**Product**
An autonomous pallet stacker forklift for warehouses that move pallets between floor and rack without a driver. The operator runs and repairs the trucks in its own workshop.

**Volume**
- 120 trucks a year

**Load and lift**
- 1400 kg at 600 mm from the fork heel
- Pallets of 800 × 1200 mm, entered from the short side. On the floor, their two openings are 227 mm wide and 100 mm high, either side of a 145 mm middle runner
- Sets pallets on rack beams 2.6 m above the floor
- Full lift with the rated load within 25 s

**Site**
- Indoors, dry, level concrete with dips of up to 8 mm and a cross fall of up to 2 %, also with the load raised
- Doors 2.6 m high, passed with the forks down
- A goods lift allows 2550 mm of length, 950 mm of width and 1450 kg for the empty truck with its battery

**Duty**
- At least 1.1 m/s with the rated load
- One charge lasts a shift of 8 hours: 60 full pallets, each carried 50 m and raised to the top beam, with an empty return
- 24 V supply, charged in place overnight. The chargers have DIN 43589 connectors, 320 A

**Working among people**
- Meets ISO 3691-4 for driverless trucks
- Stops for a person in its path, whichever way it drives
- Finds its way without wires or tracks in the floor
- A person on foot can take over and drive it by hand

**Upkeep**
- Wear of tyres and lifting gear is made good with hand tools, without welding
- A failed battery cell can be changed on site
- Wearing parts can be bought from more than one source where possible

## Design

**Legs that fit inside a pallet**

I first ask what keeps 1400 kg from tipping the truck forwards. A counterbalanced truck with front wheels 150 mm behind the heel must balance 1400 × 750 kg·mm. At 1450 kg, its centre of mass would have to lie 724 mm behind those wheels just to break even, and the goods lift leaves about 1400 mm for the whole body. So I need support legs. Legs outside an 800 mm pallet make the truck wider than 950 mm. They must run under the forks, inside the pallet's openings.

That fixes the heights. Each fork is a folded 6 mm channel, 180 mm wide, with its top at 86 mm. The leg under it has its top at 76 mm and its underside at 16 mm, so it is 60 mm high. I make it a solid 120 × 60 bar of S355. A tube of 8 mm wall would lose a third of the stiffness, and a raised load needs that stiffness against roll. With 2600 kg in all and about 10.5 kN on the rear wheels, each leg's wheels carry 7.5 kN. At the front wall that gives 7.5 kN × 909 mm / 72,000 mm³ = 95 MPa. Two Ø85 wheels in a rocking bogie share the load.

The fork works harder. It takes 6.9 kN at 600 mm, or 4.1 kNm. Fork arms must stand three times their load, so in S355 the heel needs 3 × 4.1 kNm / 355 MPa = 34,600 mm³. Ribs 16 mm thick inside the channel would give only 25,600 if they ended with its sides, at 34 mm. So they reach down beside the leg to 18 mm, and the carriage plate with them. That makes about 35,500 mm³ and some 116 MPa, with the heel welded through its full section.

**Raising the load through a 2.6 m door**

A single-stage mast for 2.9 m of lift would stand well over 3 m. Three stages add rollers and flex that I don't need. Two stages close to 1.95 m. The inner mast rises 1450 mm, and two leaf chains double that for the carriage.

I stand the inner rails beside the outer ones, 3 mm apart, so that only rollers and side pads touch. The load acts 710 mm ahead of the outer rails' middle, and the mast rollers stand 286 mm apart. Leaving out the chains' pull, which eases it a little, each takes 13.7 kN × 710 / 286 / 2 = 17 kN, which calls for rolled mast channel with 18 mm flanges.

One central cylinder would stand in the line of sight of anyone driving by hand. I use two, outside the rails. With about 130 kg of carriage and 170 kg of inner mast, they push 2 × 1530 × 9.81 + 1670 = 31.7 kN. Two Ø40 plungers then need 126 bar, and the relief valve opens at 145. Fully out, a plunger's buckling load is about 118 kN against its 15.8 kN. Each chain carries 7.5 kN and breaks at 44. A bought pack giving 10.5 l/min raises the forks at 140 mm/s. The cylinders stand still, so no hose has to follow the mast. Only one 5 mm electric cable does, bent over a sheave on a radius of 40 mm.

**Four supports on an uneven floor**

The drive wheel stands left of the middle and a castor on the right. With the two bogies, that makes four supports. If all were rigid, a dip under the drive wheel would leave it spinning. A three-point layout without the castor follows any floor, but gives up the right rear corner, which steadies a raised load. So I keep the castor and spring it. Two springs hold its arm on a stop up to 2 × 168 N/mm × 21 mm × 80/120 = 4.7 kN, above its normal share of about 3.9 kN. Beyond that it gives 12.5 mm, and the drive wheel follows the floor.

The drive tyre wears by 10 mm. Five 2 mm shims over the castor come out to match, and three over each side skid. The skids hang 10 mm off the floor at 352 mm from the middle, and catch the truck if it rolls.

The motor gives 8.4 Nm. Through 24:1 at 92 % that is 185 Nm, or 1.6 kN at the tyre. Rolling takes about 0.5 kN and a gentle start 0.8 kN. For steering, turning on the spot asks about 0.6 × 6.6 kN × 22.5 mm = 89 Nm. A 0.76 Nm servo through 50:1 and 5:1, at 85 %, gives 160 Nm. The drive unit hangs in a sealed slewing ring under a 20 mm deck, and dowels set the gear centres. The motor turns ±90°, so its three phase leads stand in free loops of 580 mm between two clamps.

**Nobody on board**

A navigation lidar on a post looks over goods and people, and its top stays under the door at 2362 mm. A safety scanner with a 3 m field guards travel with the body in front. The 16 Nm brake gives 16 × 24 / 0.115 = 3.3 kN at the tyre, which stops 2.6 t from 1.3 m/s in about 0.7 m, plus reaction time. For manual driving there is a sprung tiller. A cam releases the brake only between 35° and 75° of its drop.

**Made 120 times a year**

This volume doesn't pay for press tools. Chassis, masts and carriage are laser- or plasma-cut plate and sawn sections, folded where needed, welded and painted, which is enough indoors. Hood, step cover and lid are vacuum formed in ABS over one plug each, so their sides have 3° of draft. The tiller's console and throttle wings and the phase leads' clamps are sintered from nylon powder. The tiller yoke is sand cast. Motor, gearbox, pack, castor and controllers are bought.

The chassis gets its wheels first, then the drive unit from below, the controllers and the power pack. The mast bolts on with eight M12 bolts. Battery, covers, tiller and control box follow. Chain anchors draw in by up to 65 mm, against 51 mm for 3 % of wear.

**What the brief gets**

The model still lacks the safety scanners for the path ahead of the forks, which I call for below.

- **Payload:** met by calculation. The fork heel yields at 355 / 116 = 3.06 times its load, against the three that it must stand. With so little to spare, heel, welds and carriage plate need a proof load test.
- **Pallet:** met by calculation. Measured from the middle, the forks span 100 to 280 mm and the openings 72.5 to 299.5, which leaves at least 19.5 mm a side. The forks rise no higher than 86 mm under a 100 mm opening, so a dip of 8 mm still leaves 100 − 8 − 86 = 6 mm. Ramps that strengthen the heel from above, up to 98.5 mm, would leave 1.5 mm on a flat floor and none in a dip. To be tested on site.
- **Beam at 2.6 m:** met. The forks reach 2986 mm, which puts a pallet's feet at about 2886.
- **Lift time:** met by calculation, 21 s.
- **Speed:** not shown yet. I plan for 1.3 m/s. On a tyre worn to a radius of 105 mm, even 1.1 m/s asks 1100 / 105 × 24 × 60 / 2π = 2400 rpm of the motor, at about 2.4 Nm for rolling. Its maker must confirm that before release.
- **Door, length, width:** met, at 2362, 2298 and 850 mm.
- **Mass:** about 1200 kg by estimate, to be weighed.
- **Dips of 8 mm:** to be tested. I expect over 4 kN to stay on the drive wheel.
- **Cross fall of 2 % with the load raised:** to be tested. I estimate that the right skid touches at 2.2 %, and that the truck then holds to about 9 %. The sprung castor makes that skid land sooner. A dip under one bogie can add 8 / 380 = 2.1 %, which stays below 9 % but can put the truck on its skid. The roll from both together has to be worked out before release, and the skids' gap and castor springs set anew if a skid lands in normal work.
- **Shift on one charge:** to be tested. A lift takes about 21 Wh, the driving 15 Wh. Sixty of each, plus 150 W for electronics over 8 h, make 3.4 kWh of the 5.2 kWh usable from 270 Ah.
- **Charging:** met, in place, with the specified connector under the lid.
- **Stopping for people:** met on paper with the body in front, missed with the forks in front. There are only object sensors in the tips, so that travel must be held to a creep. Before release, safety scanners must also cover the path ahead of the forks, empty and laden; their number and place have to be worked out, and may add width, of which the goods lift leaves 950 − 850 = 100 mm. ISO 3691-4 remains to be assessed.
- **Navigation:** to be tested. The lidar needs no wires or tracks in the floor, but the raised inner mast shades part of its view. Which landmarks then stay in sight must be mapped first.
- **Driving by hand:** met, with the tiller.
- **Upkeep:** met, except that second sources for tyres and mast rollers still have to be found. Shims and chain nuts need only hand tools and a jack, and cells lift out singly. A load wheel on a pressed-in axle would need a press, so the axle slides into plates and bearings, and an M4 set screw in each plate holds it. With the forks raised and the truck on a jack, the bogie lifts out once its pin and two pull dowels are drawn. Spare wheels are bought complete with bearings and the sleeve between them, which can't be put in afterwards. The whole battery comes out only after the control box is removed. Wheel bearings, seals and screws are standard sizes.

Two more limits are my own doing. Skids this low touch on a ramp crest of about 3 %, so the truck belongs on level floors. The steered leads' loops still need a flexing test.

design.py (build123d, millimetres) builds the pieces and their assembly, and ends with product, the parts list, where each made piece names the folder of its shop programs. Part 1 of 6:

FILE: design.py
"""Laser-guided pallet stacker: 1400 kg at 600 mm, two-stage mast, 24 V.

x runs along the forks from their heel, y = 0 is the middle plane, and the truck's right side is -y.
"""

import functools
import math

from build123d import *


SIDES = (-1, 1)
FORE, AFT, LEFT, RIGHT, UP, DOWN = (1, 0, 0), (-1, 0, 0), (0, 1, 0), (0, -1, 0), (0, 0, 1), (0, 0, -1)
ADD, CUT = Mode.ADD, Mode.SUBTRACT
PITCH = {3: 0.5, 4: 0.7, 5: 0.8, 6: 1, 8: 1.25, 10: 1.5, 12: 1.75, 16: 2, 20: 2.5}
NUT_H = {8: 6.8, 12: 10.8}  # ISO 4032
PRESS, SEAT, RUNNING = 0.03, 0.012, 0.06  # added to, or taken off, the shaft; SEAT is k5 under a bearing, or g6 where it is taken off and the axle slides
UNDERSIZE = 0.03  # of the reamers for dowels
EDGE_BREAK = 0.3  # on the cut edges that a hand meets


def sin(degrees):
    return math.sin(math.radians(degrees))


def cos(degrees):
    return math.cos(math.radians(degrees))


def tan(degrees):
    return math.tan(math.radians(degrees))


def bolt_circle(d, count, first=0, centre=(0, 0)):
    return [(centre[0] + d / 2 * cos(first + 360 * k / count), centre[1] + d / 2 * sin(first + 360 * k / count)) for k in range(count)]


def square(half_u, half_v, centre=(0, 0)):
    return [(centre[0] + a * half_u, centre[1] + b * half_v) for a in SIDES for b in SIDES]


# ---- Chassis
HALF_WIDTH, WALL = 400, 8
INSIDE = HALF_WIDTH - WALL
WALL_FRONT, WALL_TOE, TOE_TOP = -134, -45, 82
WALL_TOP, WALL_BOTTOM, WALL_HEEL = 745, 42, (-600, 22)
WALL_CROWN, WALL_WAIST, WALL_REAR = (-608, 869, 125), (-638, 540, 1500), -646
SKIRT_START, SKIRT_TOP, SKIRT_CORNER, SKIRT_ANGLE = -690, 283, -758, 60
REAR = -890
SKIRT = [(SKIRT_START, -HALF_WIDTH), (SKIRT_CORNER, -HALF_WIDTH, 100), (REAR, -HALF_WIDTH + (SKIRT_CORNER - REAR) * tan(SKIRT_ANGLE), 590), (REAR, 0)]
FRONT_WALL, FRONT_WALL_T = -185, 12
BAND_Z, BAND_T = (585, 668), 12
WELL, FLOOR_T = 200, 8
WELL_FRONT = FRONT_WALL - FRONT_WALL_T
BULKHEAD, BULKHEAD_T, BULKHEAD_Z = WELL_FRONT - WELL, 10, (30, 735)
BAY = BULKHEAD - BULKHEAD_T
DECK, DECK_T, DECK_SIDE, DECK_REAR = 365, 20, -638, -856
SILL_T, SKID, SKID_AT = 20, (84, 10), (-92, 352)  # the skid's diameter, and its gap to the floor
SKID_NECK, SKID_SEAT, SKID_HOLE, SKID_SHIMS, SHIM_T = 50, (20, 19), 13.5, 3, 2
SCANNER_Z, SCANNER_AXIS, SCANNER_PAD, SCANNER_HOLES, SCANNER_LEAD = 140, 66, (146, 130, 10), (62, 40), (-30, 245)

# ---- Support legs and load wheels
TRACK = 190
LEG_W, LEG_H, LEG_TOP, LEG_END = 120, 60, 76, 600  # solid bar: 1500 N/mm at its bogie, which holds the raised load upright
LEG_Z = LEG_TOP - LEG_H / 2
CHEEK_T, CHEEK_X, CHEEK_Z, CHEEK_RISE = 12, (520, 900), (LEG_TOP - LEG_H, 64), 100
NOSE_X, NOSE_T = (850, 1015), 40
LOAD_X, LOAD_D, LOAD_W, TANDEM = 724, 85, 84, 104
LOAD_Z = LOAD_D / 2
BOGIE_T, BOGIE_H, BOGIE_GAP, BOGIE_ROCK, BOGIE_STOP = 12, 40, 1.5, 4, 26
BOGIE_SHIM, BOGIE_WASHER = (16, 22, 3), (16, 22, 1)  # DIN 988, under the clip and beside the bogie, picked to suit the welded leg
BOGIE_Y = LEG_W / 2 - BOGIE_GAP - BOGIE_T / 2
PIN_D, PIN_GROOVE, CLIP_T, DOWEL_D, DOWEL_L = 16, 12, 1.3, 12, 24  # DIN 6799 clip, ISO 8735 dowel
WHEEL_BEARING = (20, 28.6, 47, 14)  # 6204: bore, inner ring, outside, width

# ---- Castor
CASTOR_AT, CASTOR_D, CASTOR_W, CASTOR_H, CASTOR_TRAIL = (-570, -270), 140, 50, 230, 40
CASTOR_HOLES, CASTOR_PLATE, CASTOR_PLATE_T, CASTOR_SHIMS, CASTOR_MOUNT_T = square(40, 52.5), (-55, 55, -67, 67), 6, 5, 12  # the plate lies crosswise, so that a driver passes the springs
CASTOR_ARM, CASTOR_SWING, CASTOR_CHEEK, CASTOR_PIN = 120, 6, (26, 10, 44), 20  # pivot to axle; degrees; each cheek's inner face, thickness and height
CASTOR_AXLE_Z, CASTOR_PIVOT_X = CASTOR_D / 2 - CASTOR_H, CASTOR_TRAIL - CASTOR_ARM
CASTOR_SPRING, CASTOR_SPRING_FREE, CASTOR_SPRING_RATE, CASTOR_SPRING_Y = (25, 50, 118), 139, 168, 65  # ISO 10243, heavy: bore, outside and fitted length; N/mm
CASTOR_BRIDGE, CASTOR_SEAT_T, CASTOR_ROD = (-32, -22), 12, 12  # the bridge's underside and top
CASTOR_SEAT = CASTOR_BRIDGE[0] - CASTOR_SPRING[2]

# ---- Drive and steering
WHEELBASE = 1304
STEER_X, STEER_Y, STEER_RANGE = LOAD_X - WHEELBASE, 160, 90
DRIVE_D, DRIVE_W, WHEEL_WEB, WHEEL_BOLTS = 230, 90, (-5, 7), bolt_circle(90, 5, 90)
DRIVE_Z = DRIVE_D / 2
LAYSHAFT, HELICAL_RATIO, BEVEL_RATIO, GEARBOX_TOP = 80, 4, 6, 284
MODULE, RING_TEETH, PINION_TEETH, GEAR_W, BACKLASH = 3, 90, 18, 24, 0.2
SERVO_Y = STEER_Y - MODULE * (RING_TEETH + PINION_TEETH) / 2
SLEW_BORE, SLEW_RACE, SLEW_D, SLEW_H, SLEW_STEP = 150, 214, 280, 36, 1
SLEW_Z = GEARBOX_TOP + GEAR_W
SLEW_HOLE, SLEW_DOWEL, PILOT_PLAY = 224, (10, 30), 0.04  # the dowels of slewing ring and steering motor set the gears' distance
REGISTER, REGISTER_RING, INPUT_BEARING = 7, (147, 2), (32, 58, 12)  # the motor's spigot centres ring gear, slewing ring and gearbox
INNER_BOLTS, OUTER_BOLTS = bolt_circle(186, 6, 30), bolt_circle(254, 6)
SLEW_DOWEL_TURN, SLEW_DOWEL_PROUD = 30, SLEW_DOWEL[1] - DECK_T
SLEW_DOWELS = bolt_circle(254, 2, SLEW_DOWEL_TURN)
MOTOR_D, MOTOR_FLANGE, MOTOR_TOP, MOTOR_SHAFT = 160, (206, 14), 600, 20
MOTOR_Z, PHASE_D, PHASE_PITCH, PHASE_X, TERMINAL_BOX_Z = SLEW_Z + SLEW_H, 11, 25, -98, (372, 410)  # leads of 35 mm2; the box sits low, which gives their loops length
PHASES = [k * PHASE_PITCH for k in (-1, 0, 1)]
PHASE_CLAMP, PHASE_GRIP, PHASE_FLARE, PHASE_BOLTS = (70, 20, 9), 10.5, 1.5, [(s * PHASE_PITCH / 2, 0) for s in SIDES]  # a half's width, height and thickness; its grooves and their mouths
PHASE_PEG, PHASE_PEG_HOLE, PHASE_PEGS, PHASE_KEY_Y = (3, 2.5), (3.3, 3), [(s * 21, 0) for s in SIDES], 6.5  # pegs set a half on its seat, and on the other half
MOTOR_PAD, MOTOR_PAD_LEAN, MOTOR_PAD_THREAD = (-86, 0, 440), 10, 10  # the moving clamp leans to the motor, which keeps the loops off hood and steering motor
PHASE_BRACKET_X, PHASE_BRACKET_Y, PHASE_BRACKET_Z, PHASE_BRACKET_T = -460, (58, 112, 207), 620, 5  # the fixed clamp's seat; the foot's end, the web and the arm's root
PHASE_BRACKET_BOLTS, PHASE_ARM, PHASE_ARM_TURN = [(y, PHASE_BRACKET_Z) for y in (68, 88)], 90, 45
SIGNAL_CLIP, SIGNAL_CLIP_TAB, SIGNAL_CLIP_AT = (10.7, 15, 12), (19, 2), 65  # DIN 3016: bore, outside and width; its tab's reach and thickness; its screw's place on the arm
BRAKE_D, BRAKE_H, BRAKE_BOLTS, ENCODER_H, ENCODER_BOLTS = 125, 44, bolt_circle(108, 3, 30), 30, bolt_circle(70, 2, 90)
ENCODER_HUB, HUB_SCREW = (12, 20, 38), 4  # bore, outside, length; its set screw's distance from the end
SERVO_FLANGE, SERVO_PILOT, SERVO_BOLTS, SERVO_SHAFT, SERVO_H = (90, 10), 60, square(36, 36), 20, 270
SERVO_DOWEL, SERVO_DOWEL_PROUD, SERVO_DOWELS = (8, 20), 7, [(s * 39, 0) for s in SIDES]
DIAMOND_LAND, DIAMOND_UNDER, DIAMOND_FLANK = 1.6, 0.1, 30  # the second pin of each pair is a diamond pin, which takes up 0.3 or more of error in their distance
DIAMOND_SHANK = (6, 12)  # thinner than the head, so the pin is captive between the deck and the floor of its blind hole
PINION_Z, PINION_H, PINION_HUB, KEY = GEARBOX_TOP + 1, 46, 36, (6, 12.8)  # DIN 6885 key 6 x 6
HOME_AT, DECK_HOLE = (STEER_X, STEER_Y + 150), (-700, -60)

# ---- Hydraulic power pack
PACK_AT, TANK_X, MOUNT_D, MOUNT_H, PACK_FOOT = (-535, -235), -35, 30, 20, 4
PACK_BOLTS = square(70, 127, (-20, 0))
PACK_Z = DECK + MOUNT_H
TANK, TANK_H = (240, 230), 195  # 7.5 l with the mast down, 30 under the roof; the full stroke draws 3.6 l and leaves 40 over the filter
FILLER_AT, FILTER_Z = (-120, -60), (18, 40)
MANIFOLD, PUMP_MOTOR, TIE_BOLTS, PUMP_FLANGE = (130, 55), (125, 190), square(55, 55), 6
GAUGE_PORT, GAUGE_THREAD, GAUGE_L = (4, MANIFOLD[0] / 2, MANIFOLD[1] / 2), 10, 45  # M10 x 1, behind the check valve
COIL_D, COIL_L, METERING_COIL = 38, 50, (-100, 30)  # the valves' solenoids, and where the proportional one has its plug
HOSE_Z = PACK_Z + TANK_H + MANIFOLD[1] / 2

# ---- Battery: twelve DIN 2 PzS cells
CELL, CELL_ROWS, POLE_Y, POLE_H, LINK_T = (47, 198, 618), 4, 65, 20, 10
CASE_T, CASE_H, CASE_PLAY = 3, 636, 2
CASE_L, CASE_W = CELL_ROWS * CELL[0] + CASE_PLAY + 2 * CASE_T, 3 * CELL[1] + CASE_PLAY + 2 * CASE_T
BATTERY_X, BATTERY_Z = WELL_FRONT - WELL / 2, LEG_TOP + FLOOR_T
CHOCK_T, CHOCK_X, CHOCK_W, CHOCK_H, CHOCK_LEAD = 10, 60, 60, 130, (45, 100)  # their slopes lead the case in from 45 aside
POLE_BOLT_L, POLE_LUG_Y, POLE_LUG_H = 25, 27, 14
SOCKET, SOCKET_Z, SOCKET_PAD, SOCKET_BOLTS = (90, 44, 100), 520, (130, 60, 10), [(s * 54, 0) for s in SIDES]  # DIN 43589, 320 A
PLUG_H, PLUG_NOSE, PLUG_POLES = 80, (80, 34, 40), (-17, 17)
SOCKET_Y = INSIDE - SOCKET_PAD[2] - SOCKET[1] / 2
POWER_D, POWER_HOLES = 15, [(372, z) for z in (400, 435)]  # 70 mm2
ROW_X = [BATTERY_X + (k - (CELL_ROWS - 1) / 2) * CELL[0] for k in range(CELL_ROWS)]
COLUMN_Y = [k * CELL[1] for k in (-1, 0, 1)]
POLE_Z = BATTERY_Z + CASE_T + CELL[2] + POLE_H
END_POLE = CELL[1] + POLE_Y

# ---- Outer mast
STROKE = 1450
RAIL_X, OUTER_Y, OUTER_RAIL, WEB, OUTER_TOP = -110, 332, (120, 50), 18, 1925  # the flanges take a roller's 16 kN with about 100 MPa
RAIL_REAR, RAIL_FRONT = RAIL_X - OUTER_RAIL[0] / 2, RAIL_X + OUTER_RAIL[0] / 2
FOOT_T, FOOT_INNER = 15, 264
RAIL_Z = LEG_TOP + FOOT_T
CROSS_T = RAIL_REAR - FRONT_WALL
LOWER_CROSS_TOP, MIDDLE_CROSS, SCREEN_BAR = 320, (670, 740), (1590, 1630)
MAST_BOLTS = [(s * y, z) for z in (230, 690) for y in (90, 262) for s in SIDES]
SHELF_Z, SHELF_T, TOP_BAR, TOP_BAR_T, TOP_BAR_H = 1755, 15, -200, 12, 100
SHELF_TOP = SHELF_Z + SHELF_T
LIFTING_EYE, LIFTING_EYE_AT = (20, 30, 40, 40, 72, 71), (-189, 0)  # DIN 580: thread and its length, collar, the ring's inside and outside, height
SCREEN_HALF, SCREEN_T, SCREEN_HOLE, STRIP_T, STRIP_W, SCREEN_ROWS, SCREEN_Y = 278, 4, 8, 2, 26, (726, 1614), (-240, -80, 80, 240)
SHIELD_T, SHIELD_Z, SHIELD_R, SHIELD_BOLTS, SHIELD_BOLT_TURN = 3, (84, 735), 64, (193, 590), 45
SHIELD_POST_X, SHIELD_POST_T = (-85, -60), 12
SHIELD_AXIS = (RAIL_FRONT - SHIELD_R, HALF_WIDTH - SHIELD_R)
CONDUIT_D, CONDUIT_X, CONDUIT_Z, TRUNK_Z = 25, -157, (700, 1515), (645, 1560)
CONDUIT_Y = -OUTER_Y - CONDUIT_D / 2
MAST_SWITCH, MAST_SWITCH_L, SWITCH_TAB = (-38, 352, 1450), 30, (46, 80)  # sees the carriage pass, also when a load bends the mast away from it
HEAD_SWITCH, HEAD_SWITCH_L, HEAD_SWITCH_PORT = (-194, -350, 1820), 70, 1690  # sees the head come down, which zeroes the height

# ---- Lift cylinders
RAM_X, RAM_Y, BARREL_D, BORE, ROD_D, COLLAR_D = -115, 364, 55, 45, 40, 62
BASE_H, BASE_SPIGOT, PORT_Z = 55, 20, 118
COLLAR_Z, COLLAR_H, COLLAR_SOCKET, BLEED_Z = 1773, 52, 5, 1789
GLAND_THREAD, GLAND_IN, GLAND_HEAD, GLAND_NECK = (52, 1.5), 24, 22, (49, 4)
GLAND_Z = COLLAR_Z + COLLAR_H
NECK_X, NECK_T, NECK_BOLTS, NECK_BOLT_L = RAM_X + COLLAR_D / 2 + 2, 10, (1800, 1818), 16
BUSH, ROD_SEAL, WIPER = (44, 20), (48, 4, 7), (48, 5)
GLAND_RELIEF, STOP_RING, BUSH_SUNK = 4, (40.4, 50, 3.8), 1
COLLAR_LEAD, ROD_LEAD = (48, 6), (4, 30)  # the seals' lead-ins: a cone's mouth and length; a chamfer's length and angle
STOP_RING_Z = GLAND_Z - GLAND_IN - GLAND_RELIEF
ROD_Z, PISTON_H, PISTON_STUD, ROD_BOLT = STOP_RING_Z - STROKE, 186, (20, 28), (16, 35)
PISTON_SEAL = (37, 8, 7)
PIPE_D, TUBE_WALL, PIPE_BEND, FITTING, PIPE_GRIP = 10, 1.5, 25, 30, 15
UNION_NUT, NUT_ROOM = 19, 18  # DIN 3870 10L, across flats; the front wall is cut back round each
PIPE_X, PIPE_Z = FRONT_WALL + CROSS_T / 2, LOWER_CROSS_TOP + PIPE_D / 2 + 3

# ---- Inner mast
RAIL_GAP = 3  # the rails stand side by side, so that only rollers and pads touch, however the mast bends
INNER_REAR, INNER_RAIL, INNER_TOP, HEAD_T, HEAD_X = -155, (110, 50), 1935, 50, (-275, -200)
INNER_X, INNER_Y = INNER_REAR + INNER_RAIL[0] / 2, OUTER_Y - OUTER_RAIL[1] - RAIL_GAP
INNER_TIP = INNER_Y - INNER_RAIL[1]
HEAD_Z = INNER_TOP - HEAD_T
TIE_T, TIE_Z = 12, (96, 176)
MAST_ROLLERS, CARRIAGE_ROLLERS, ROLLER_PLAY = (136, 422), (118, 425), 0.5  # rollers come in graded sizes and are picked to suit the rail
STUB_D, STUB_SPIGOT, STUB_END, ROLLER_W, ROLLER_RACE = 35, (32, 14), 3.5, 30, 44  # 30 wide, a roller presses its track with 750 MPa at most
ROLLER_HUB_W, ROLLER_RECESS = 24, 54  # circlip and side pad lie in the roller's recess
STUB_L = RAIL_GAP + ROLLER_HUB_W + STUB_END
CIRCLIP, PAD, PAD_SPIGOT, PAD_VENT = (33, 42, 1.5), (32, 3.2), (12, 7), 4  # DIN 471 - 35
PAD_SHIM = (12.5, 30, 1)  # thicker or thinner ones set the side play
STOP_H, STOP_BOLTS = 20, (-22, 22)
RAIL_BOLT_Z = 1715  # a bolt in the right rail's front, for a transport strap
PULLEY_X, PULLEY_Z, CHAIN_R, CHAIN_D, PULLEY_W, PULLEY_D, PULLEY_BORE = -143, 1868, 45, 14, 24, 96, 62
PULLEY_COLLAR, PULLEY_BEARING_W, PULLEY_FIT, PULLEY_SEAL = 3, 20, 0.02, (56.2, 2.5, 0.3)  # the seat is 62 N7; Nilos ring 6007 AV
PULLEY_RIM = (PULLEY_W - PULLEY_BEARING_W) / 2
LUG_T, LUG_Y, LUG_FRONT, LUG_BOTTOM = 20, 176, -96, 1835
KEEPER_R, KEEPER_TURN = 59, 35  # two screws stand 3 over each chain and keep it between the flanges
KEEPERS = [(PULLEY_X + s * KEEPER_R * sin(KEEPER_TURN), PULLEY_Z + KEEPER_R * cos(KEEPER_TURN)) for s in SIDES]
CHAIN_Y = LUG_Y + PULLEY_COLLAR + PULLEY_BEARING_W / 2
LINK_PITCH, LINK_H, LINK_PAIR, LINK_PIN, LINK_W = 15.875, 13.7, 3.3, 5.08, 16  # leaf chain ISO 4347 LL1044, laced 4 x 4, 44 kN
ANCHOR_D, ANCHOR_HEAD, ANCHOR_EYE, ANCHOR_HOLE, ANCHOR_FLAT = 22, 35, 27, 5.1, 5
ANCHOR_SLOT, ANCHOR_SLOT_Y = (3.5, 16), 3.35  # two slots take the inner link's pairs of plates
PIN_COTTER, SHANK_COTTER, COTTER_END = (1.6, 10), (3.2, 20), 5  # split pins ISO 1234, and the length of pin or shank that is left for them
PIN_COTTER_Z = LINK_W + 1
ANCHOR_SHANK, ANCHOR_SET = 70, 15  # on the mast: the shank's length, and the head's height over its plate
ADJUSTER_SHANK, ADJUSTER_SET = 130, 80  # on the carriage: its nuts draw it in by up to 65, and 3 % of chain wear is 51
DUCT_X, DUCT_Y, DUCT_DEPTH, DUCT_T, DUCT_Z = -86, (-168, -110), 22, 2, (106, 1768)
SHEAVE_AT, SHEAVE_R, SHEAVE_RIM, SHEAVE_W, FLEX_D, BRACKET_T = (-88, 1808), 40, 88, 15, 5, 8  # the cable bends at eight diameters
SHEAVE_KEEPER = bolt_circle(SHEAVE_RIM + 7, 1, 135, SHEAVE_AT)[0]
SHEAVE_X = LUG_FRONT - 8
BRACKET_BOLTS, DUCT_BOLTS, STAY_T = (1848, 1872), [(y, 1745) for y in (-152, -126)], 6
ARM_T, ARM_BOLTS, ARM_BOLT_X = 6, (-12, 12), -187
CABLE_GLAND, CABLE_GLAND_L = (16, 1.5, 8), 22  # thread, pitch and its length

# ---- Carriage and forks
PLATE_T, PLATE_HALF, PLATE_Z, WING_TOP, WING_NOTCH = 35, 392, 18, 340, 160
NOTCH_Y = PLATE_HALF - 12  # a bolt in each notch is for a load backrest
BACKREST_HALF, BACKREST_TOP, WINDOW_HALF, WINDOW_TOP, DIP_HALF, DIP_Z = 316, 533, 221, 490, 160, 252
HANGER_T, HANGER_REAR, HANGER_Z = 20, -140, (84, 550)
HANGER_Y = INNER_TIP - RAIL_GAP
CHAIN_LUG_Z, CHAIN_LUG_T, CLAMP_T, CLAMP_BOLTS = 235, 15, 5, [(-122, -y) for y in (180, 196)]
CHAIN_LUG_TOP = CHAIN_LUG_Z + CHAIN_LUG_T
TAKE_UP, SLEEVE, SLEEVE_HEAD, SLEEVE_CLIP = 10, (11, 16, 19), (26, 12), (15.2, 21, 1)  # the cable tensioner's travel each way; its bore, stem and body; DIN 471 - 16
TENSION_WIRE, TENSION_D, TENSION_L, TENSION_FREE, TENSION_COILS = 1.6, 23, 45, 70, 6  # 17 to 40 N
FORK_L, FORK_W, FORK_TOP, FORK_BOTTOM, FORK_T, FORK_BEND = 1150, 180, 86, 34, 6, 8
TIP_START, TIP_TAPER, TIP_ANGLE, TIP_R, TIP_T, TIP_STEP, TIP_LIP, TIP_SLOPE = 920, 1000, 21, 40, 4, 1078, 56, 3
FORK_SLOT, FORK_WINDOW, WINDOW_W = (598, 626), (LOAD_X - 80, LOAD_X + 80), 100
RIB_T, RIB_Z, RIB_L, EYE_X, EYE_Z, EYE_D, EYE_L, TAB_T = 16, (18, 65), 490, 1068, 48, 12, 40, 6  # the ribs reach down beside the leg, which gives the heel 35,500 mm3
PALLET_EYE_Z, PALLET_EYE_SUNK, JUNCTION_Z = 100, 3, 195
SHEATH_D, SHEATH_X = 14, (50, 900)  # its bore passes an M8 plug
SHEATH_INSET = FORK_T + FORK_BEND - (FORK_BEND - SHEATH_D / 2) * cos(45)
SHEATH_Y, SHEATH_Z = TRACK - FORK_W / 2 + SHEATH_INSET, FORK_TOP - SHEATH_INSET
ARCH_HALF = FORK_W / 2 - FORK_T - RIB_T  # the plate backs the ribs over their full thickness

# ---- Covers
COVER_T = 4
HOOD_FRONT, HOOD_REAR, HOOD_TOP, HOOD_CROWN, HOOD_EDGE, HOOD_DRAFT = -453, -750, 868, 3750, 35, 3
HOOD_WAIST, HOOD_SHOULDER, COVER_HALF = 470, -676, INSIDE - 1
HOOD_BOLT_Z, HOOD_BOLT_TURN, POST_W, POST_T = 380, 3, 24, 8
STEP_FRONT, STEP_BOTTOM, STEP_DRAFT, STEP_EDGE = DECK_SIDE - 4, SKIRT_TOP + 1, 3, 16
STEP_TOP = DECK + COVER_T
STEP_BOLTS = [(-795, s * 130) for s in SIDES]
STEP_OPENING = [(-724, 350, 30), (-742, 222, 30), (-742, 88, 12), (-808, 88, 12), (-808, 34, 8), (-850, 34, 30)]  # open to the front, so that the cover slides off past the tiller
LID_FRONT, LID_REAR, LID_HIGH, LID_SLOPE, LID_DRAFT, LID_PIVOT, LID_OPEN = -190, -440, 862, 12, 3, (-428, 842), 117.5
LID_LUG_Y, SHOULDER_D, SHOULDER_L, EAR_T = 377, 10, 10, 8  # ISO 7379 shoulder screw
LID_NOTCH = (-212, 342, 12)  # both front corners are cut away for a hand: the notch's corner, and its radius
KNOB_AT, KNOB_Z, KNOB_HOLE, SWITCH_Z, SWITCH_SHELF_T = (-566, -23), 872, 20, 748, 5
HOOD_STAY_X, HOOD_STAY_T = -480, 12
GUTTER_X, GUTTER_Z, GUTTER_HALF, GUTTER_T, GUTTER_BOLTS = -464, (790, 802, 816), 366, 2, [(s * 300, 809) for s in SIDES]  # floor, lip and back

# ---- Tiller
TILLER_X, TILLER_SWING, TILLER_PIVOT, TILLER_DROP = -815, 90, (-828, 475), 85
COLUMN_BEARING, SHAFT_CLIP, SENSOR_HUB = (30, 38, 55, 13), (28.6, 37, 1.5), (30.02, 38, 19)  # 6006, DIN 471 - 30
COLUMN_D, COLUMN_H, COLUMN_FLANGE, COLUMN_BOLTS, COLUMN_BORE, SHAFT_SPIGOT = 66, 60, (94, 10), bolt_circle(80, 4, 45), 16, 26
FRICTION_WASHER, WAVE_SPRING, WAVES = (38.5, 62, 3), (38, 46, 0.8), 4  # about 200 N, which brakes the swing with 1 Nm
CLEVIS_Z, CLEVIS_BASE_T, CLEVIS_T, CLEVIS_HALF, CLEVIS_X = 372, 12, 8, 57, (-846, -792)
SHAFT_ENDS = (-COLUMN_H - 22, CLEVIS_Z + CLEVIS_BASE_T - 1 - DECK)
TAIL_W, SWING_STOP_Y, SWING_STOP_D = 26, 75, 16  # the clevis's tail meets a pin at each end of the swing
SWING_STOPS = [(TILLER_X + (TAIL_W + SWING_STOP_D) / 2, s * SWING_STOP_Y) for s in SIDES]
ARM_W, ARM_D, ARM_WALL, ARM_R, ARM_BEND, ARM_TAIL, HUB_D = 90, 50, 3, 22, 160, 30, 25
ARM_RUNS = [(200, -20), (234, 19), (75, 8)]  # length, and lean toward the mast
HUB_BUSH, REST_D, REST_R = (18, 15), 16, 40
LEAD_NOTCH_W, LEAD_NOTCH_TOP, LEAD_BEHIND_HUB = 20, 20, 18  # the arm's rear wall is notched to above the pivot, so that its tail swings past the lead as the tiller drops
CAM_R, CAM_T, CAM_Y, DRIVE_ZONE = 48, 12, -22, (35, 75)  # the brake is off only in this part of the tiller's drop, where the belly button leads the guard
BRAKE_SWITCH_TURN, BRAKE_SWITCH_GAP, BRAKE_SWITCH_L, BRAKE_TAB_R, BRAKE_TAB_T, BRAKE_TAB_W = 130, 2, 22, 58, 4, 24
SPRING_FOOT, SPRING_ROUND, SPRING_EAR, SPRING_BODY = (-845, 416), 13, 21, 137  # its ear stands 13 degrees round the arm's first bend; 24 Nm upright, 36 fully down
BUFFER, BUFFER_R, BRIDGE_T, BRIDGE_H, HORN_GAP = (30, 15), 55, 10, 32, 3  # the upright arm lies on a rubber buffer, short of the steel horns
BRIDGE_U = ARM_D / 2 + BUFFER[1]
YOKE_RIB = [(0, 66, 30, 28), (73, 71, 27, 27), (138, 88, 21, 25), (182, 120, 18, 23), (199, 162, 16, 22), (202, 196, 14, 19), (203, 210, 6, 9)]  # y, z, half width, half depth
YOKE_NECK = [(0, 90, 50), (14, 100, 50), (28, 132, 50), (42, 184, 49), (58, 252, 45), (70, 284, 30)]  # z, width, depth
LINER_RIB = [(0, 97, 22, 22), (71, 99, 20, 21), (129, 108, 17, 20), (168, 131, 14, 19), (183, 165, 12, 18), (185, 196, 11, 17), (186, 208, 5, 8)]
TENON = (ARM_W - 2 * ARM_WALL - 0.6, ARM_D - 2 * ARM_WALL - 0.6)
TENON_L, TENON_BOLTS, YOKE_BORE = 55, [(s * 17, -28) for s in SIDES], 16
GRIP_Z, GRIP_D, CONSOLE, CONSOLE_Z, CONSOLE_WALL = 188, 30, (74, 80), (114, 222, 248), 3
GRIP_CORE, BELLY_PLUG, CONSOLE_BOSS, CONSOLE_BOLTS = 20, (18, 31), (32, 76), [(s * 10, s * 24) for s in SIDES]
WING_W, WING_GAP, WING_SOCKET, WING_SEAT, THROTTLE_TURN = 24, 0.5, 18, 21.5, 25
SPINDLE_D, SPINDLE_BORE, PEG_D, PEG_L, PEG_R, THROTTLE_BOLT, THROTTLE_HUB = 8, 9.6, 8, 6, 14, (8, 14), (14, 16)
SPINDLE_HALF = CONSOLE[1] / 2 + WING_GAP + WING_SOCKET
LIP_X, BELLY_BOLTS, BELLY_BOLT_X = 20, [(s * 24, CONSOLE_Z[1] + 8) for s in SIDES], 34
BELLY_TRAVEL, BELLY_BODY_H, BELLY_PLUG_H, BELLY_PEG, BELLY_PEGS = 5, 16, 8, 4, [(x, 11) for x in (-14, 10)]
BELLY_TILT = 40  # of the button's slide to the arm: within 23 degrees of level over the whole drive zone
KEY_D, KEY_L, KEYS = 16, 20, [*((s * 20, GRIP_Z + 16) for s in SIDES), (0, GRIP_Z - 5)]  # 16 mm push buttons for lift, lower and horn
GRIP_Y = CONSOLE[1] / 2 + WING_W + 2

# ---- Control box, post and lidar
BOX_X, BOX_SEAM, BOX_REAR, BOX_HALF, BOX_Z, BOX_CORNER, BOX_T, BOX_LID_T = TOP_BAR - TOP_BAR_T, -305, -520, 368, (1533, 1770), 110, 2, 4
BOX_BOLTS = [(s * y, 1732) for y in (95, 290) for s in SIDES]
STRAP_Z, STRAP, STRAP_PITCH, CLINCH_HOLE = (1623, 1738), (40, 34, 3), 22, 5.4  # for an M4 self-clinching nut
STOP_AT, SOUNDER_AT, BEACON_AT, AERIAL_AT, PANEL_HOLE = (-254, 1593), (-254, 1720), (-316, 252), (-385, -170), 22.5  # 22 mm panel devices
SERVICE_AT, SERVICE_HOLE = (-250, 1756), 8
KEY_SWITCH_Z, RESET_Z, DISPLAY_Z, DISPLAY = 1720, 1665, 1650, (98, 81, 16)  # on the left face with a second stop button, and on the rear
LIDAR_X, MASTHEAD, MASTHEAD_TOP, MASTHEAD_LEAD, MASTHEAD_HOLE = -392, (180, 100, 3, 10), 2085, (-440, 2040), 20  # the hole passes an M12 plug
POST_FOOT, POST_FOOT_T, POST_BOLTS, POST_HOLE = (-490, RAIL_REAR, -95, 95), 10, [(-188, s * 80) for s in SIDES], 60
POST_Z = BOX_Z[1] + POST_FOOT_T
CAP_T, LEVEL_GAP, LEVEL_BOLTS, LEVEL_PLATE = 8, 26, square(74, 34), (184, 104)
LEVEL_Z = MASTHEAD_TOP + CAP_T + LEVEL_GAP
LIDAR, LIDAR_Z, LIDAR_HEAD, LIDAR_BOLTS, CRADLE_T = (104, 108, 140), 2140, (76, 222), square(36, 48, (0, 72)), 8
PANEL_T, PANEL_Y, PANEL_Z, PANEL_BOLTS = 6, (-312, 355), (385, 735), [(y, z) for y in (-300, 344) for z in (398, 724)]
BOARD, BOARD_AT, BOARD_HOLES, BOARD_PLUGS, SPACER_H = (80, 50, 1.6), (-252, 1680), square(35, 20), square(22, 15), 10
EAR_FLANGE, LUG_L = 5, 10

# Bought units: y, z, width, height, depth, and each terminal's offset, edge (1 upper, -1 lower) and size
BAY_UNITS = {
    "Horn": (-198, 690, 44, 44, 30, [(0, 1, 5)]),
    "Main fuse": (-265, 672, 30, 70, 36, [(0, 1, POWER_D), (0, -1, POWER_D)]),
    "Safety contactor": (-110, 690, 70, 64, 54, [(-20, -1, POWER_D), (20, -1, POWER_D), (-15, 1, 5), (15, 1, 5)]),
    "Contactor": (66, 690, 70, 64, 54, [(-24, -1, POWER_D), (2, -1, 11), (24, -1, 11), (-15, 1, 7), (15, 1, 5)]),
    "Safety drive module": (180, 685, 100, 70, 44, [*((k * pitch, edge, 6) for edge, pitch in ((1, 11), (-1, 13)) for k in range(-3, 4)), (-44, 1, 5), (-46, -1, 5)]),
    "Steering controller": (297, 660, 80, 100, 44, [(-30, 1, 7), (10, 1, 7), (30, 1, 5), (-10, 1, 7), (15, -1, 5), (-15, -1, 5)]),
    "Pump controller": (-50, 462, 124, 116, 54, [(-46, 1, 11), (-23, 1, 11), (0, 1, 11), (23, 1, 11), (46, 1, 5), (-40, -1, 5)]),
    "Traction controller": (135, 466, 180, 124, 62, [(-75, 1, 11), (-55, 1, 11), *((y, 1, PHASE_D) for y in PHASES), (52, 1, POWER_D), (76, 1, 5), (70, -1, 7), (50, -1, 5), (30, -1, 5), (-70, -1, 5)]),
    "Vehicle controller": (297, 480, 84, 90, 44, [*((k * 11, 1, 5) for k in range(-3, 3)), (34, 1, 7), (-15, -1, 5), (15, -1, 6), (-32, -1, 5)]),
    "Key relay": (-22, 660, 46, 36, 40, [(-12, 1, 5), (12, 1, 5), (-14, -1, 5), (0, -1, 5), (14, -1, 5)]),
    "Negative block": (-190, 470, 60, 24, 24, [(18, -1, 5), (0, -1, 5), (-18, 1, 5), (0, 1, 5), (18, 1, 5)]),
}
BOX_UNITS = {
    "Navigation computer": (70, 1668, 190, 96, 62, [(k * 25, -1, 6) for k in range(-3, 4)]),
    "Safety controller": (-130, 1668, 90, 90, 70, [*((k * 16, -1, 6) for k in range(-2, 3)), *((k * 14 - 7, 1, 5) for k in range(-2, 4))]),
    "Converter": (250, 1690, 90, 50, 36, [(-24, -1, 5), (-10, -1, 6), (10, -1, 5), (30, -1, 5), (-36, -1, 5)]),
    "Radio": (250, 1578, 80, 36, 28, [(-20, 1, 6), (20, 1, 4)]),
}
HEIGHT_ENCODER = (160, 1682, 44, 36, 58, [])
JUNCTION = (0, JUNCTION_Z, 80, 56, 34, [(-28, -1, FLEX_D), (-14, -1, 4), (0, -1, 4), (24, -1, 4)])

# ---- Scanner guard
GUARD_Z, GUARD_D, GUARD_WALL, GUARD_FRONT, GUARD_BOLTS = (70, 195), 20, 3, -570, (-600, -665)
HOOP_X, HOOP_R, HOOP_SHORT, STANCHION = -726, 412, 14, (40, 25, 2, 3)
GUARD_Y = HALF_WIDTH + GUARD_D / 2
HOOP_END = Vector(HOOP_X - HOOP_R * sin(HOOP_SHORT), HOOP_R * cos(HOOP_SHORT))
STANCHION_AT = HOOP_END + Vector(cos(HOOP_SHORT), sin(HOOP_SHORT)) * STANCHION[0] / 2
GUARD_REAR = STANCHION_AT.X + STANCHION[0] / 2 / cos(HOOP_SHORT) - (GUARD_Y - STANCHION_AT.Y) * tan(HOOP_SHORT)
GUARD_H = GUARD_Z[1] - GUARD_Z[0] + GUARD_D + 10


# ---- Sketch and solid features
def blend(points, radii, closed=False):
    """Straights and arcs through the corners, each rounded by its radius."""
    count, turns = len(points), []
    for k, (corner, r) in enumerate(zip(points, radii)):
        if not r or not closed and k in (0, count - 1):
            turns.append((corner, None, corner))
            continue
        a, b = (points[k - 1] - corner).normalized(), (points[(k + 1) % count] - corner).normalized()
        half = math.acos(a.dot(b)) / 2
        turns.append((corner + a * (r / math.tan(half)), corner + (a + b).normalized() * (r / math.sin(half) - r), corner + b * (r / math.tan(half))))
    edges = []
    for k, (start, middle, end) in enumerate(turns):
        if middle is not None:
            edges.append(Edge.make_three_point_arc(start, middle, end))
        following = turns[(k + 1) % count][0]
        if (closed or k < count - 1) and (following - end).length > 1e-6:
            edges.append(Edge.make_line(end, following))
    return Wire(edges)


def figure(corners):
    """A face from corners (u, v), or (u, v, radius)."""
    face = Face(blend([Vector(*c[:2]) for c in corners], [c[2] if len(c) > 2 else 0 for c in corners], True))
    return face if face.normal_at().Z > 0 else -face


def shifted(corners, gap):
    """An open run of corners, moved to its left by gap."""
    points = [Vector(*c[:2]) for c in corners]
    ways = [(b - a).normalized() for a, b in zip(points, points[1:])]
    moved = []
    for corner, point, a, b in zip(corners, points, [ways[0], *ways], [*ways, ways[-1]]):
        to = point + Vector(-a.Y - b.Y, a.X + b.X) * (gap / (1 + a.dot(b)))
        moved.append((to.X, to.Y, corner[2] - gap * math.copysign(1, a.cross(b).Z)) if len(corner) > 2 else (to.X, to.Y))
    return moved


def both_sides(corners, axis=0):
    """Corners followed by their mirror image; axis is the coordinate that changes its sign."""
    return [*corners, *(tuple(-v if k == axis else v for k, v in enumerate(c)) for c in reversed(corners))]


def outline(*corners, mode=ADD):
    add(figure(corners), mode=mode)


def folded(corners, thickness):
    """The section of a folded sheet: one face runs through the corners, the metal lies to their left."""
    outline(*corners, *reversed(shifted(corners, thickness)))


def rect(u0, u1, v0, v1, r=0, mode=ADD):
    outline((u0, v0, r), (u1, v0, r), (u1, v1, r), (u0, v1, r), mode=mode)


def holes(d, points):
    for point in points:
        add(Face(Wire.make_circle(d / 2, Plane((*point, 0)))), mode=CUT)


def block(x0, x1, y0, y1, z0, z1, r=0, mode=ADD):
    add(Solid.extrude(figure([(x0, y0, r), (x1, y0, r), (x1, y1, r), (x0, y1, r)]).translate((0, 0, z0)), (0, 0, z1 - z0)), mode=mode)


def barrel(d, start, way, length, mode=ADD):
    add(Solid.make_cylinder(d / 2, length, Plane(start, z_dir=way)), mode=mode)


def bore(d, start, way, depth):
    barrel(d, start, way, depth, CUT)


def tapped(d, start, way, depth, pitch=None):
    """A blind thread, with its core hole three pitches deeper."""
    pitch = pitch or PITCH[d]
    bore(d, start, way, depth)
    bore(round(d - pitch, 1), start, way, depth + 3 * pitch)


def turned(*profile, mode=ADD):
    """Revolves corners (diameter, z) about Z."""
    revolve(Plane.XZ * figure([(c[0] / 2, *c[1:]) for c in profile]), Axis.Z, mode=mode)


def break_edges(part, thickness, size):
    """Chamfers the rims of a piece of sheet, where its broad faces meet the cut ones; round holes are left. Size 0 leaves it as cut."""
    if size:
        broad, cut = set(), set()
        for face in part.faces():
            (broad if 2 * face.area > thickness * sum(e.length for e in face.edges()) else cut).update(face.edges())
        chamfer([e for e in part.edges() if e in broad and e in cut and not e.is_closed], size)


def break_ends(part):
    """Chamfers the sawn ends of a bar that runs along z."""
    chamfer(part.edges().filter_by(Plane.XY), EDGE_BREAK)


def gear_section(teeth):
    """Involute teeth of 20 degrees, the first on +x."""
    pitch_r = MODULE * teeth / 2
    base, root, tip = pitch_r * cos(20), pitch_r - 1.25 * MODULE, pitch_r + MODULE
    involute = lambda r: math.tan(math.acos(base / r)) - math.acos(base / r)
    half = lambda r: (math.pi * MODULE / 2 - BACKLASH) / 2 / pitch_r + involute(pitch_r) - involute(max(r, base))
    point = lambda r, a: Vector(r * math.cos(a), r * math.sin(a))
    low, step, edges = max(base, root), 2 * math.pi / teeth, []
    for k in range(teeth):
        for s in SIDES:
            edges.append(Edge.make_three_point_arc(*(point(r, k * step + s * half(r)) for r in (low, (low + tip) / 2, tip))))
            if low > root:
                edges.append(Edge.make_line(*(point(r, k * step + s * half(r)) for r in (root, low))))
        edges.append(Edge.make_three_point_arc(*(point(tip, k * step + s * half(tip)) for s in (-1, 0, 1))))
        edges.append(Edge.make_three_point_arc(point(root, k * step + half(root)), point(root, (k + 0.5) * step), point(root, (k + 1) * step - half(root))))
    return Face(Wire(edges))


def flat_bar(u0, u1, v0, v1, thickness, *drillings, r=0, edge=0):
    """A rectangular plate on z = 0; each drilling is a diameter and its centres."""
    with BuildPart() as part:
        with BuildSketch():
            rect(u0, u1, v0, v1, r)
            for d, centres in drillings:
                holes(d, centres)
        extrude(amount=thickness)
        break_edges(part, thickness, edge)
    return part.part


def ring(inside, outside, length):
    with BuildPart() as part:
        with BuildSketch():
            Circle(outside / 2)
            Circle(inside / 2, mode=CUT)
        extrude(amount=length)
    return part.part


def box_section(w, h, wall, r):
    with BuildSketch() as section:
        RectangleRounded(w, h, r)
        RectangleRounded(w - 2 * wall, h - 2 * wall, r - wall, mode=CUT)
    return section.sketch


def mirrored(piece):
    with BuildPart() as part:
        add(mirror(piece, Plane.XZ, mode=Mode.PRIVATE))
    return part.part

# ---- Chassis
def side_wall(edge):
    """Wall, rolled corner and half of the rear skirt in one plate."""
    with BuildPart() as part:
        with BuildSketch(Plane.XZ.offset(INSIDE)):
            outline((WALL_TOE, WALL_BOTTOM), (WALL_TOE, TOE_TOP), (WALL_FRONT, TOE_TOP), (WALL_FRONT, WALL_TOP, 10), WALL_CROWN, WALL_WAIST, (WALL_REAR, SKIRT_TOP, 30),
                    (SKIRT_START, SKIRT_TOP), (SKIRT_START, WALL_BOTTOM), (*WALL_HEEL, 150), (BULKHEAD, WALL_BOTTOM, 400))
            holes(8, [(x, z) for x in GUARD_BOLTS for z in GUARD_Z])
        extrude(amount=WALL)
        with BuildSketch(Plane.XY.offset(WALL_BOTTOM)):
            folded(SKIRT[::-1], WALL)
        extrude(amount=SKIRT_TOP - WALL_BOTTOM)
        break_edges(part, WALL, edge)
    return part.part


def make_right_wall(edge=EDGE_BREAK):
    with BuildPart() as part:
        add(side_wall(edge))
        bore(14, (REAR - 1, *SCANNER_LEAD), FORE, 2 * WALL)
    return part.part


def make_left_wall(edge=EDGE_BREAK):
    return mirrored(side_wall(edge))


def make_front_wall(edge=EDGE_BREAK):
    with BuildPart() as part:
        with BuildSketch():
            rect(-INSIDE, INSIDE, WALL_BOTTOM, WALL_TOP)
            for s in SIDES:
                rect(s * TRACK - LEG_W / 2, s * TRACK + LEG_W / 2, 0, LEG_TOP, mode=CUT)
            holes(12, MAST_BOLTS)
            for s in SIDES:  # room for the union nuts and their spanner
                rect(s * (RAM_Y - NUT_ROOM), s * (HALF_WIDTH + 8), PORT_Z - 12, PORT_Z + FITTING + 12, 8, CUT)
            rect(-HALF_WIDTH - 8, FITTING + 12 - RAM_Y, PIPE_Z - FITTING - 12, PIPE_Z + NUT_ROOM, 8, CUT)
            holes(30, [(CONDUIT_Y, TRUNK_Z[0])])
        extrude(amount=FRONT_WALL_T)
        break_edges(part, FRONT_WALL_T, edge)
    return part.part


def make_wall_band():
    return flat_bar(-SCREEN_HALF, SCREEN_HALF, *BAND_Z, BAND_T)


def make_bulkhead(edge=EDGE_BREAK):
    """Two ears carry the gutter."""
    with BuildPart() as part:
        with BuildSketch():
            rect(-INSIDE, INSIDE, *BULKHEAD_Z)
            for y, z in GUTTER_BOLTS:
                rect(y - 15, y + 15, BULKHEAD_Z[1] - 20, z + 12, 8)
            for d, centres in ((6, PANEL_BOLTS), (5, GUTTER_BOLTS), (30, [(-RAM_Y, HOSE_Z), (CONDUIT_Y, TRUNK_Z[0])]), (25, POWER_HOLES)):
                holes(d, centres)
        extrude(amount=BULKHEAD_T)
        break_edges(part, BULKHEAD_T, edge)
    return part.part


def make_battery_floor():
    return flat_bar(-WELL / 2, WELL / 2, -INSIDE, INSIDE, FLOOR_T, (20, [(0, s * (INSIDE - 40)) for s in SIDES]))


def make_battery_chock():
    lead_w, lead_h = CHOCK_LEAD
    with BuildPart() as part:
        with BuildSketch():
            outline((0, 0), (CHOCK_W, 0), (CHOCK_W, CHOCK_H, 5), (lead_w, CHOCK_H, 5), (0, CHOCK_H - lead_h, 30))
        extrude(amount=CHOCK_T / 2, both=True)
    return part.part


def make_socket_pad():
    w, h, t = SOCKET_PAD
    return flat_bar(-w / 2, w / 2, -h / 2, h / 2, t, (6, SOCKET_BOLTS), r=6)


def make_drive_deck():
    with BuildPart() as part:
        with BuildSketch():
            outline(*both_sides([(BAY, INSIDE), (DECK_SIDE, INSIDE), (DECK_SIDE, 358), (-745, 340, 50), (DECK_REAR, 120, 100)], 1))
            holes(SLEW_HOLE, [(STEER_X, STEER_Y)])
            for d, (x, y) in zip((SLEW_DOWEL[0], DIAMOND_SHANK[0]), SLEW_DOWELS):
                holes(d - UNDERSIZE, [(STEER_X + x, STEER_Y + y)])
            holes(11, [(STEER_X + x, STEER_Y + y) for x, y in OUTER_BOLTS])
            holes(SERVO_PILOT + 0.5, [(STEER_X, SERVO_Y)])
            for d, (x, y) in zip((SERVO_DOWEL[0], DIAMOND_SHANK[0]), SERVO_DOWELS):
                holes(d - UNDERSIZE, [(STEER_X + x, SERVO_Y + y)])
            holes(6, [(STEER_X + x, SERVO_Y + y) for x, y in SERVO_BOLTS])
            holes(8, [(PACK_AT[0] + x, PACK_AT[1] + y) for x, y in PACK_BOLTS])
            holes(SWING_STOP_D - UNDERSIZE, SWING_STOPS)
            holes(COLUMN_D + 0.3, [(TILLER_X, 0)])
            holes(6, [(TILLER_X + x, y) for x, y in COLUMN_BOLTS] + STEP_BOLTS)
            holes(EYE_D, [HOME_AT])
            holes(40, [DECK_HOLE])  # for the leads from below
        extrude(amount=DECK_T)
    return part.part


def make_castor_mount(edge=EDGE_BREAK):
    wall = -INSIDE - CASTOR_AT[1]
    with BuildPart() as part:
        with BuildSketch():
            rect(-118, BAY - CASTOR_AT[0], wall, 80)
            holes(10, CASTOR_HOLES)
        extrude(amount=CASTOR_MOUNT_T)
        break_edges(part, CASTOR_MOUNT_T, edge)
    return part.part


def make_sill():
    return flat_bar(FRONT_WALL, WALL_TOE, TRACK + LEG_W / 2, INSIDE, SILL_T, (12, [SKID_AT]))


def make_skid():
    """Stands just off the floor, and catches the truck after 0.9 degrees of roll to the right, or 1.4 to the left."""
    (d, clear), (socket, seat) = SKID, SKID_SEAT
    top = LEG_TOP - SILL_T - SKID_SHIMS * SHIM_T - clear
    with BuildPart() as part:
        turned((socket, 0), (d - 8, 0), (d, 4), (d, 12), (SKID_NECK, 12), (SKID_NECK, top), (SKID_HOLE, top), (SKID_HOLE, seat), (socket, seat))
    return part.part


def make_skid_shim():
    """Taken out one by one as the tyres wear, so that the skid keeps its gap."""
    return ring(SKID_HOLE, SKID_NECK, SHIM_T)


def make_scanner_pad():
    w, h, t = SCANNER_PAD
    return flat_bar(-w / 2, w / 2, -h / 2, h / 2, t, (5, square(*SCANNER_HOLES)), r=6)


def make_lid_lug():
    x, z = LID_PIVOT
    with BuildPart() as part:
        with BuildSketch():
            outline((BAY, 680), (BAY, z - 36, 20), (x + 6, z + 9, 8), (x - 13, z + 9, 8), (x + 6, z - 42, 30), (x + 6, 690, 5))
            holes(8, [LID_PIVOT])
        extrude(amount=EAR_T)
    return part.part


def make_lid_rest():
    return flat_bar(WELL_FRONT - 80, WELL_FRONT - 10, WALL_TOP - 30, WALL_TOP, EAR_T)


def make_hood_post():
    return flat_bar(-POST_W / 2, POST_W / 2, DECK - HOOD_BOLT_Z, 11, POST_T, (6, [(0, 0)]))


# ---- Support legs
def make_leg():
    with BuildPart() as part:
        with BuildSketch():
            Rectangle(LEG_W, LEG_H)
        extrude(amount=LEG_END - BULKHEAD)
        break_ends(part)
    return part.part


def make_leg_cheek(edge=EDGE_BREAK):
    """Its toe rises to the nose's underside."""
    (rear, front), (low, top) = CHEEK_X, CHEEK_Z
    with BuildPart() as part:
        with BuildSketch():
            outline((rear, low, 8), (front - CHEEK_RISE, low, 100), (front, top - NOSE_T, 8), (front, top, 8), (rear, top, 8))
            holes(PIN_D, [(LOAD_X, LOAD_Z)])
            holes(DOWEL_D - UNDERSIZE, [(LOAD_X + BOGIE_STOP, LOAD_Z)])
        extrude(amount=CHEEK_T)
        break_edges(part, CHEEK_T, edge)
    return part.part


def make_leg_nose():
    with BuildPart() as part:
        with BuildSketch():
            outline(*both_sides([(NOSE_X[0], LEG_W / 2), (CHEEK_X[1] + 40, LEG_W / 2, 60), (NOSE_X[1], 38, 25)], 1))
        extrude(amount=NOSE_T)
    return part.part


def make_bogie_plate():
    with BuildPart() as part:
        with BuildSketch():
            SlotCenterToCenter(TANDEM, BOGIE_H)
            holes(PIN_D, [(k * TANDEM / 2, 0) for k in (-1, 0, 1)])
            holes(round(DOWEL_D + 2 * BOGIE_STOP * sin(BOGIE_ROCK), 1), [(BOGIE_STOP, 0)])  # limits the rocking
        extrude(amount=BOGIE_T)
        for s in SIDES:  # for the axles' set screws
            bore(4, (s * TANDEM / 2, BOGIE_H / 2 + 1, BOGIE_T / 2), RIGHT, BOGIE_H / 2 + 1)
    return part.part


def make_load_axle():
    """Slides into bearings and plates, so that a wheel can be changed without a press."""
    d, end, shoulder = WHEEL_BEARING[0] - SEAT, PIN_D - RUNNING, BOGIE_Y - BOGIE_T / 2
    with BuildPart() as part:
        turned(*both_sides([(0, shoulder + BOGIE_T), (end - 2, shoulder + BOGIE_T), (end, shoulder + BOGIE_T - 1), (end, shoulder), (d - 1, shoulder), (d, shoulder - 0.5)], 1))
    return part.part


def make_axle_sleeve():
    return ring(21, 26, LOAD_W - 2 * WHEEL_BEARING[3])


def make_axle_washer():
    return ring(21, 28, BOGIE_Y - BOGIE_T / 2 - LOAD_W / 2)


def headed_pin(grip):
    d, groove = PIN_D - RUNNING, grip + 0.3
    with BuildPart() as part:
        turned((0, -3), (21, -3), (22, -2.5), (22, 0), (d, 0), (d, groove), (PIN_GROOVE, groove), (PIN_GROOVE, groove + CLIP_T + 0.05), (d, groove + CLIP_T + 0.05),
               (d, groove + 3.5), (d - 2, groove + 4.5), (0, groove + 4.5))
    return part.part


def make_bogie_pin():
    return headed_pin(LEG_W + 2 * CHEEK_T + BOGIE_SHIM[2])


def make_load_wheel():
    seat, width, half = WHEEL_BEARING[2] - 0.02, WHEEL_BEARING[3], LOAD_W / 2
    with BuildPart() as part:
        turned((seat, -half), (LOAD_D, -half, 3), (LOAD_D, half, 3), (seat, half), (seat, half - width), (seat - 5, half - width), (seat - 5, width - half), (seat, width - half))
    return part.part


# ---- Castor
def make_castor_shim():
    """Taken out one by one over the drive tyre's 10 of wear, so that the truck stays level and the castor keeps its spring travel."""
    return flat_bar(*CASTOR_PLATE, SHIM_T, (11, CASTOR_HOLES), r=10)


def make_castor_plate():
    with BuildPart() as part:
        add(flat_bar(*CASTOR_PLATE, CASTOR_PLATE_T, (11, CASTOR_HOLES), r=10).translate((0, 0, -CASTOR_PLATE_T)))
        turned((0, -6), (84, -6), (84, -12), (30, -12), (30, -22.1), (44, -22.1), (44, -26), (0, -26))
    return part.part


def make_castor_fork():
    """A rod runs through each spring: its nut holds the preload, and its sleeve ends the arm's travel."""
    (low, top), (inner, t, h), r = CASTOR_BRIDGE, CASTOR_CHEEK, CASTOR_SPRING[1] / 2
    x, z, sleeve = CASTOR_PIVOT_X, CASTOR_AXLE_Z, CASTOR_SPRING[0] - 1
    with BuildPart() as part:
        with BuildSketch(Plane.XY.offset(low)):
            SlotCenterToCenter(2 * CASTOR_SPRING_Y, 2 * r, rotation=90)
            holes(46, [(0, 0)])
        extrude(amount=top - low)
        turned((30.1, -12.05), (88, -12.05), (88, top), (30.1, top))
        with BuildSketch(Plane.XZ):
            outline((-42, top), (-r, top), (-r, low), (5, low), (x + 14, z - 5), (x - 14, z + 5))
        extrude(amount=12, both=True)
        barrel(h - 8, (x, RUNNING - inner, z), LEFT, 2 * (inner - RUNNING))
        barrel(CASTOR_PIN - RUNNING, (x, -inner - t, z), LEFT, 2 * (inner + t))
        for y in (s * CASTOR_SPRING_Y for s in SIDES):
            barrel(sleeve, (0, y, low), DOWN, CASTOR_SPRING[2] - (sleeve / 2 - x) * tan(CASTOR_SWING) - RUNNING)
            barrel(CASTOR_ROD, (0, y, low), DOWN, CASTOR_SPRING[2] + CASTOR_SEAT_T)
            barrel(sleeve, (0, y, CASTOR_SEAT - CASTOR_SEAT_T), DOWN, NUT_H[CASTOR_ROD])
    return part.part


def make_castor_arm():
    """Lies on the rods' nuts under the castor's share of the laden truck, and gives way above that, so that the drive wheel keeps its load."""
    (inner, t, h), r = CASTOR_CHEEK, CASTOR_SPRING[1] / 2
    with BuildPart() as part:
        for s in SIDES:
            with BuildSketch(Plane.XZ.offset(s * (inner + t / 2))):
                with Locations((CASTOR_PIVOT_X + CASTOR_ARM / 2, CASTOR_AXLE_Z)):
                    SlotCenterToCenter(CASTOR_ARM, h)
                holes(CASTOR_PIN, [(CASTOR_PIVOT_X, CASTOR_AXLE_Z)])
            extrude(amount=t / 2, both=True)
            block(-r, r, s * inner, s * (CASTOR_SPRING_Y + r), CASTOR_SEAT - CASTOR_SEAT_T, CASTOR_SEAT, 8)
            bore(CASTOR_ROD + 4, (0, s * CASTOR_SPRING_Y, CASTOR_SEAT), DOWN, CASTOR_SEAT_T)
        barrel(CASTOR_PIN - RUNNING, (CASTOR_TRAIL, -inner - t, CASTOR_AXLE_Z), LEFT, 2 * (inner + t))
    return part.part


def make_castor_spring():
    return ring(*CASTOR_SPRING)


def make_castor_wheel():
    half = CASTOR_W / 2
    with BuildPart() as part:
        turned((CASTOR_PIN, -half), (50, -half), (56, 10 - half), (104, 10 - half), (110, -half), (CASTOR_D, -half, 5),
               (CASTOR_D, half, 5), (110, half), (104, half - 10), (56, half - 10), (50, half), (CASTOR_PIN, half))
    return part.part


# ---- Drive unit. The wheel and its shaft lie along their own z.
def make_drive_wheel():
    half, (a, b) = DRIVE_W / 2, WHEEL_WEB
    with BuildPart() as part:
        turned((50, a), (160, a), (170, -half), (DRIVE_D, -half, 6), (DRIVE_D, half, 6), (170, half), (160, b), (50, b))
        for x, y in WHEEL_BOLTS:
            bore(13, (x, y, a), UP, b - a)
    return part.part


def make_gearbox_housing():
    with BuildPart() as part:
        barrel(104, (0, 25, DRIVE_Z), LEFT, 30)
        barrel(150, (0, 52, DRIVE_Z), LEFT, 84)
        fillet(part.edges().filter_by(GeomType.CIRCLE).sort_by(Axis.Y)[-1], 10)
        block(-48, 48, 50, 126, DRIVE_Z + 30, 238, 20)
        barrel(208, (0, 0, 236), UP, GEARBOX_TOP - 236)
        barrel(152, (0, LAYSHAFT, 236), UP, GEARBOX_TOP - 236)
        for d, y, length in ((45.1, 25, 7), (85, 32, 21), (60, 53, 7), (134, 60, 54), (62, 114, 17)):  # seal land, bearing, oil bath, bearing
            bore(d, (0, y, DRIVE_Z), LEFT, length)
        for d, z, length in ((34, 170, 22), (52, 192, 44), (34, 236, 6), (136, 242, 20)):
            bore(d, (0, LAYSHAFT, z), UP, length)
        for d, depth in ((SLEW_BORE, REGISTER), (INPUT_BEARING[1], REGISTER + INPUT_BEARING[2]), (34, GEARBOX_TOP - 242)):
            bore(d, (0, 0, GEARBOX_TOP), DOWN, depth)
        for x, y in INNER_BOLTS:
            bore(10, (x, y, GEARBOX_TOP), DOWN, 19)
    return part.part


def make_wheel_shaft():
    """Flange, journals and spiral bevel crown wheel."""
    face = WHEEL_WEB[1]
    with BuildPart() as part:
        turned((0, -3), (49.9, -3), (49.9, face), (120, face), (120, 23), (45, 23), (45, 97), (80, 97), (80, 92), (124, 96), (124, 112), (30, 112), (30, 130), (0, 130))
        for x, y in WHEEL_BOLTS:
            bore(12, (x, y, face), UP, 16)
    return part.part


def make_layshaft():
    """Bevel pinion and helical wheel."""
    with BuildPart() as part:
        turned((0, DRIVE_Z + 42), (22, DRIVE_Z + 42), (29, DRIVE_Z + 62), (25, DRIVE_Z + 62), (25, 243), (127, 243), (127, 261), (0, 261))
    return part.part


def make_input_pinion():
    """Runs in its own bearing; its collar is held between that and the motor shaft's shoulder."""
    d, collar = INPUT_BEARING[0], GEARBOX_TOP - REGISTER
    with BuildPart() as part:
        turned((0, 243), (d, 243), (d, collar), (d + 6, collar), (d + 6, GEARBOX_TOP - 2), (MOTOR_SHAFT, GEARBOX_TOP - 2), (MOTOR_SHAFT, 254), (0, 254))
        block(0, KEY[1], -KEY[0] / 2, KEY[0] / 2, 258, GEARBOX_TOP, mode=CUT)
    return part.part


MOTOR_PAD_SEAT = Plane(MOTOR_PAD, x_dir=RIGHT, z_dir=(-cos(MOTOR_PAD_LEAN), 0, sin(MOTOR_PAD_LEAN)))
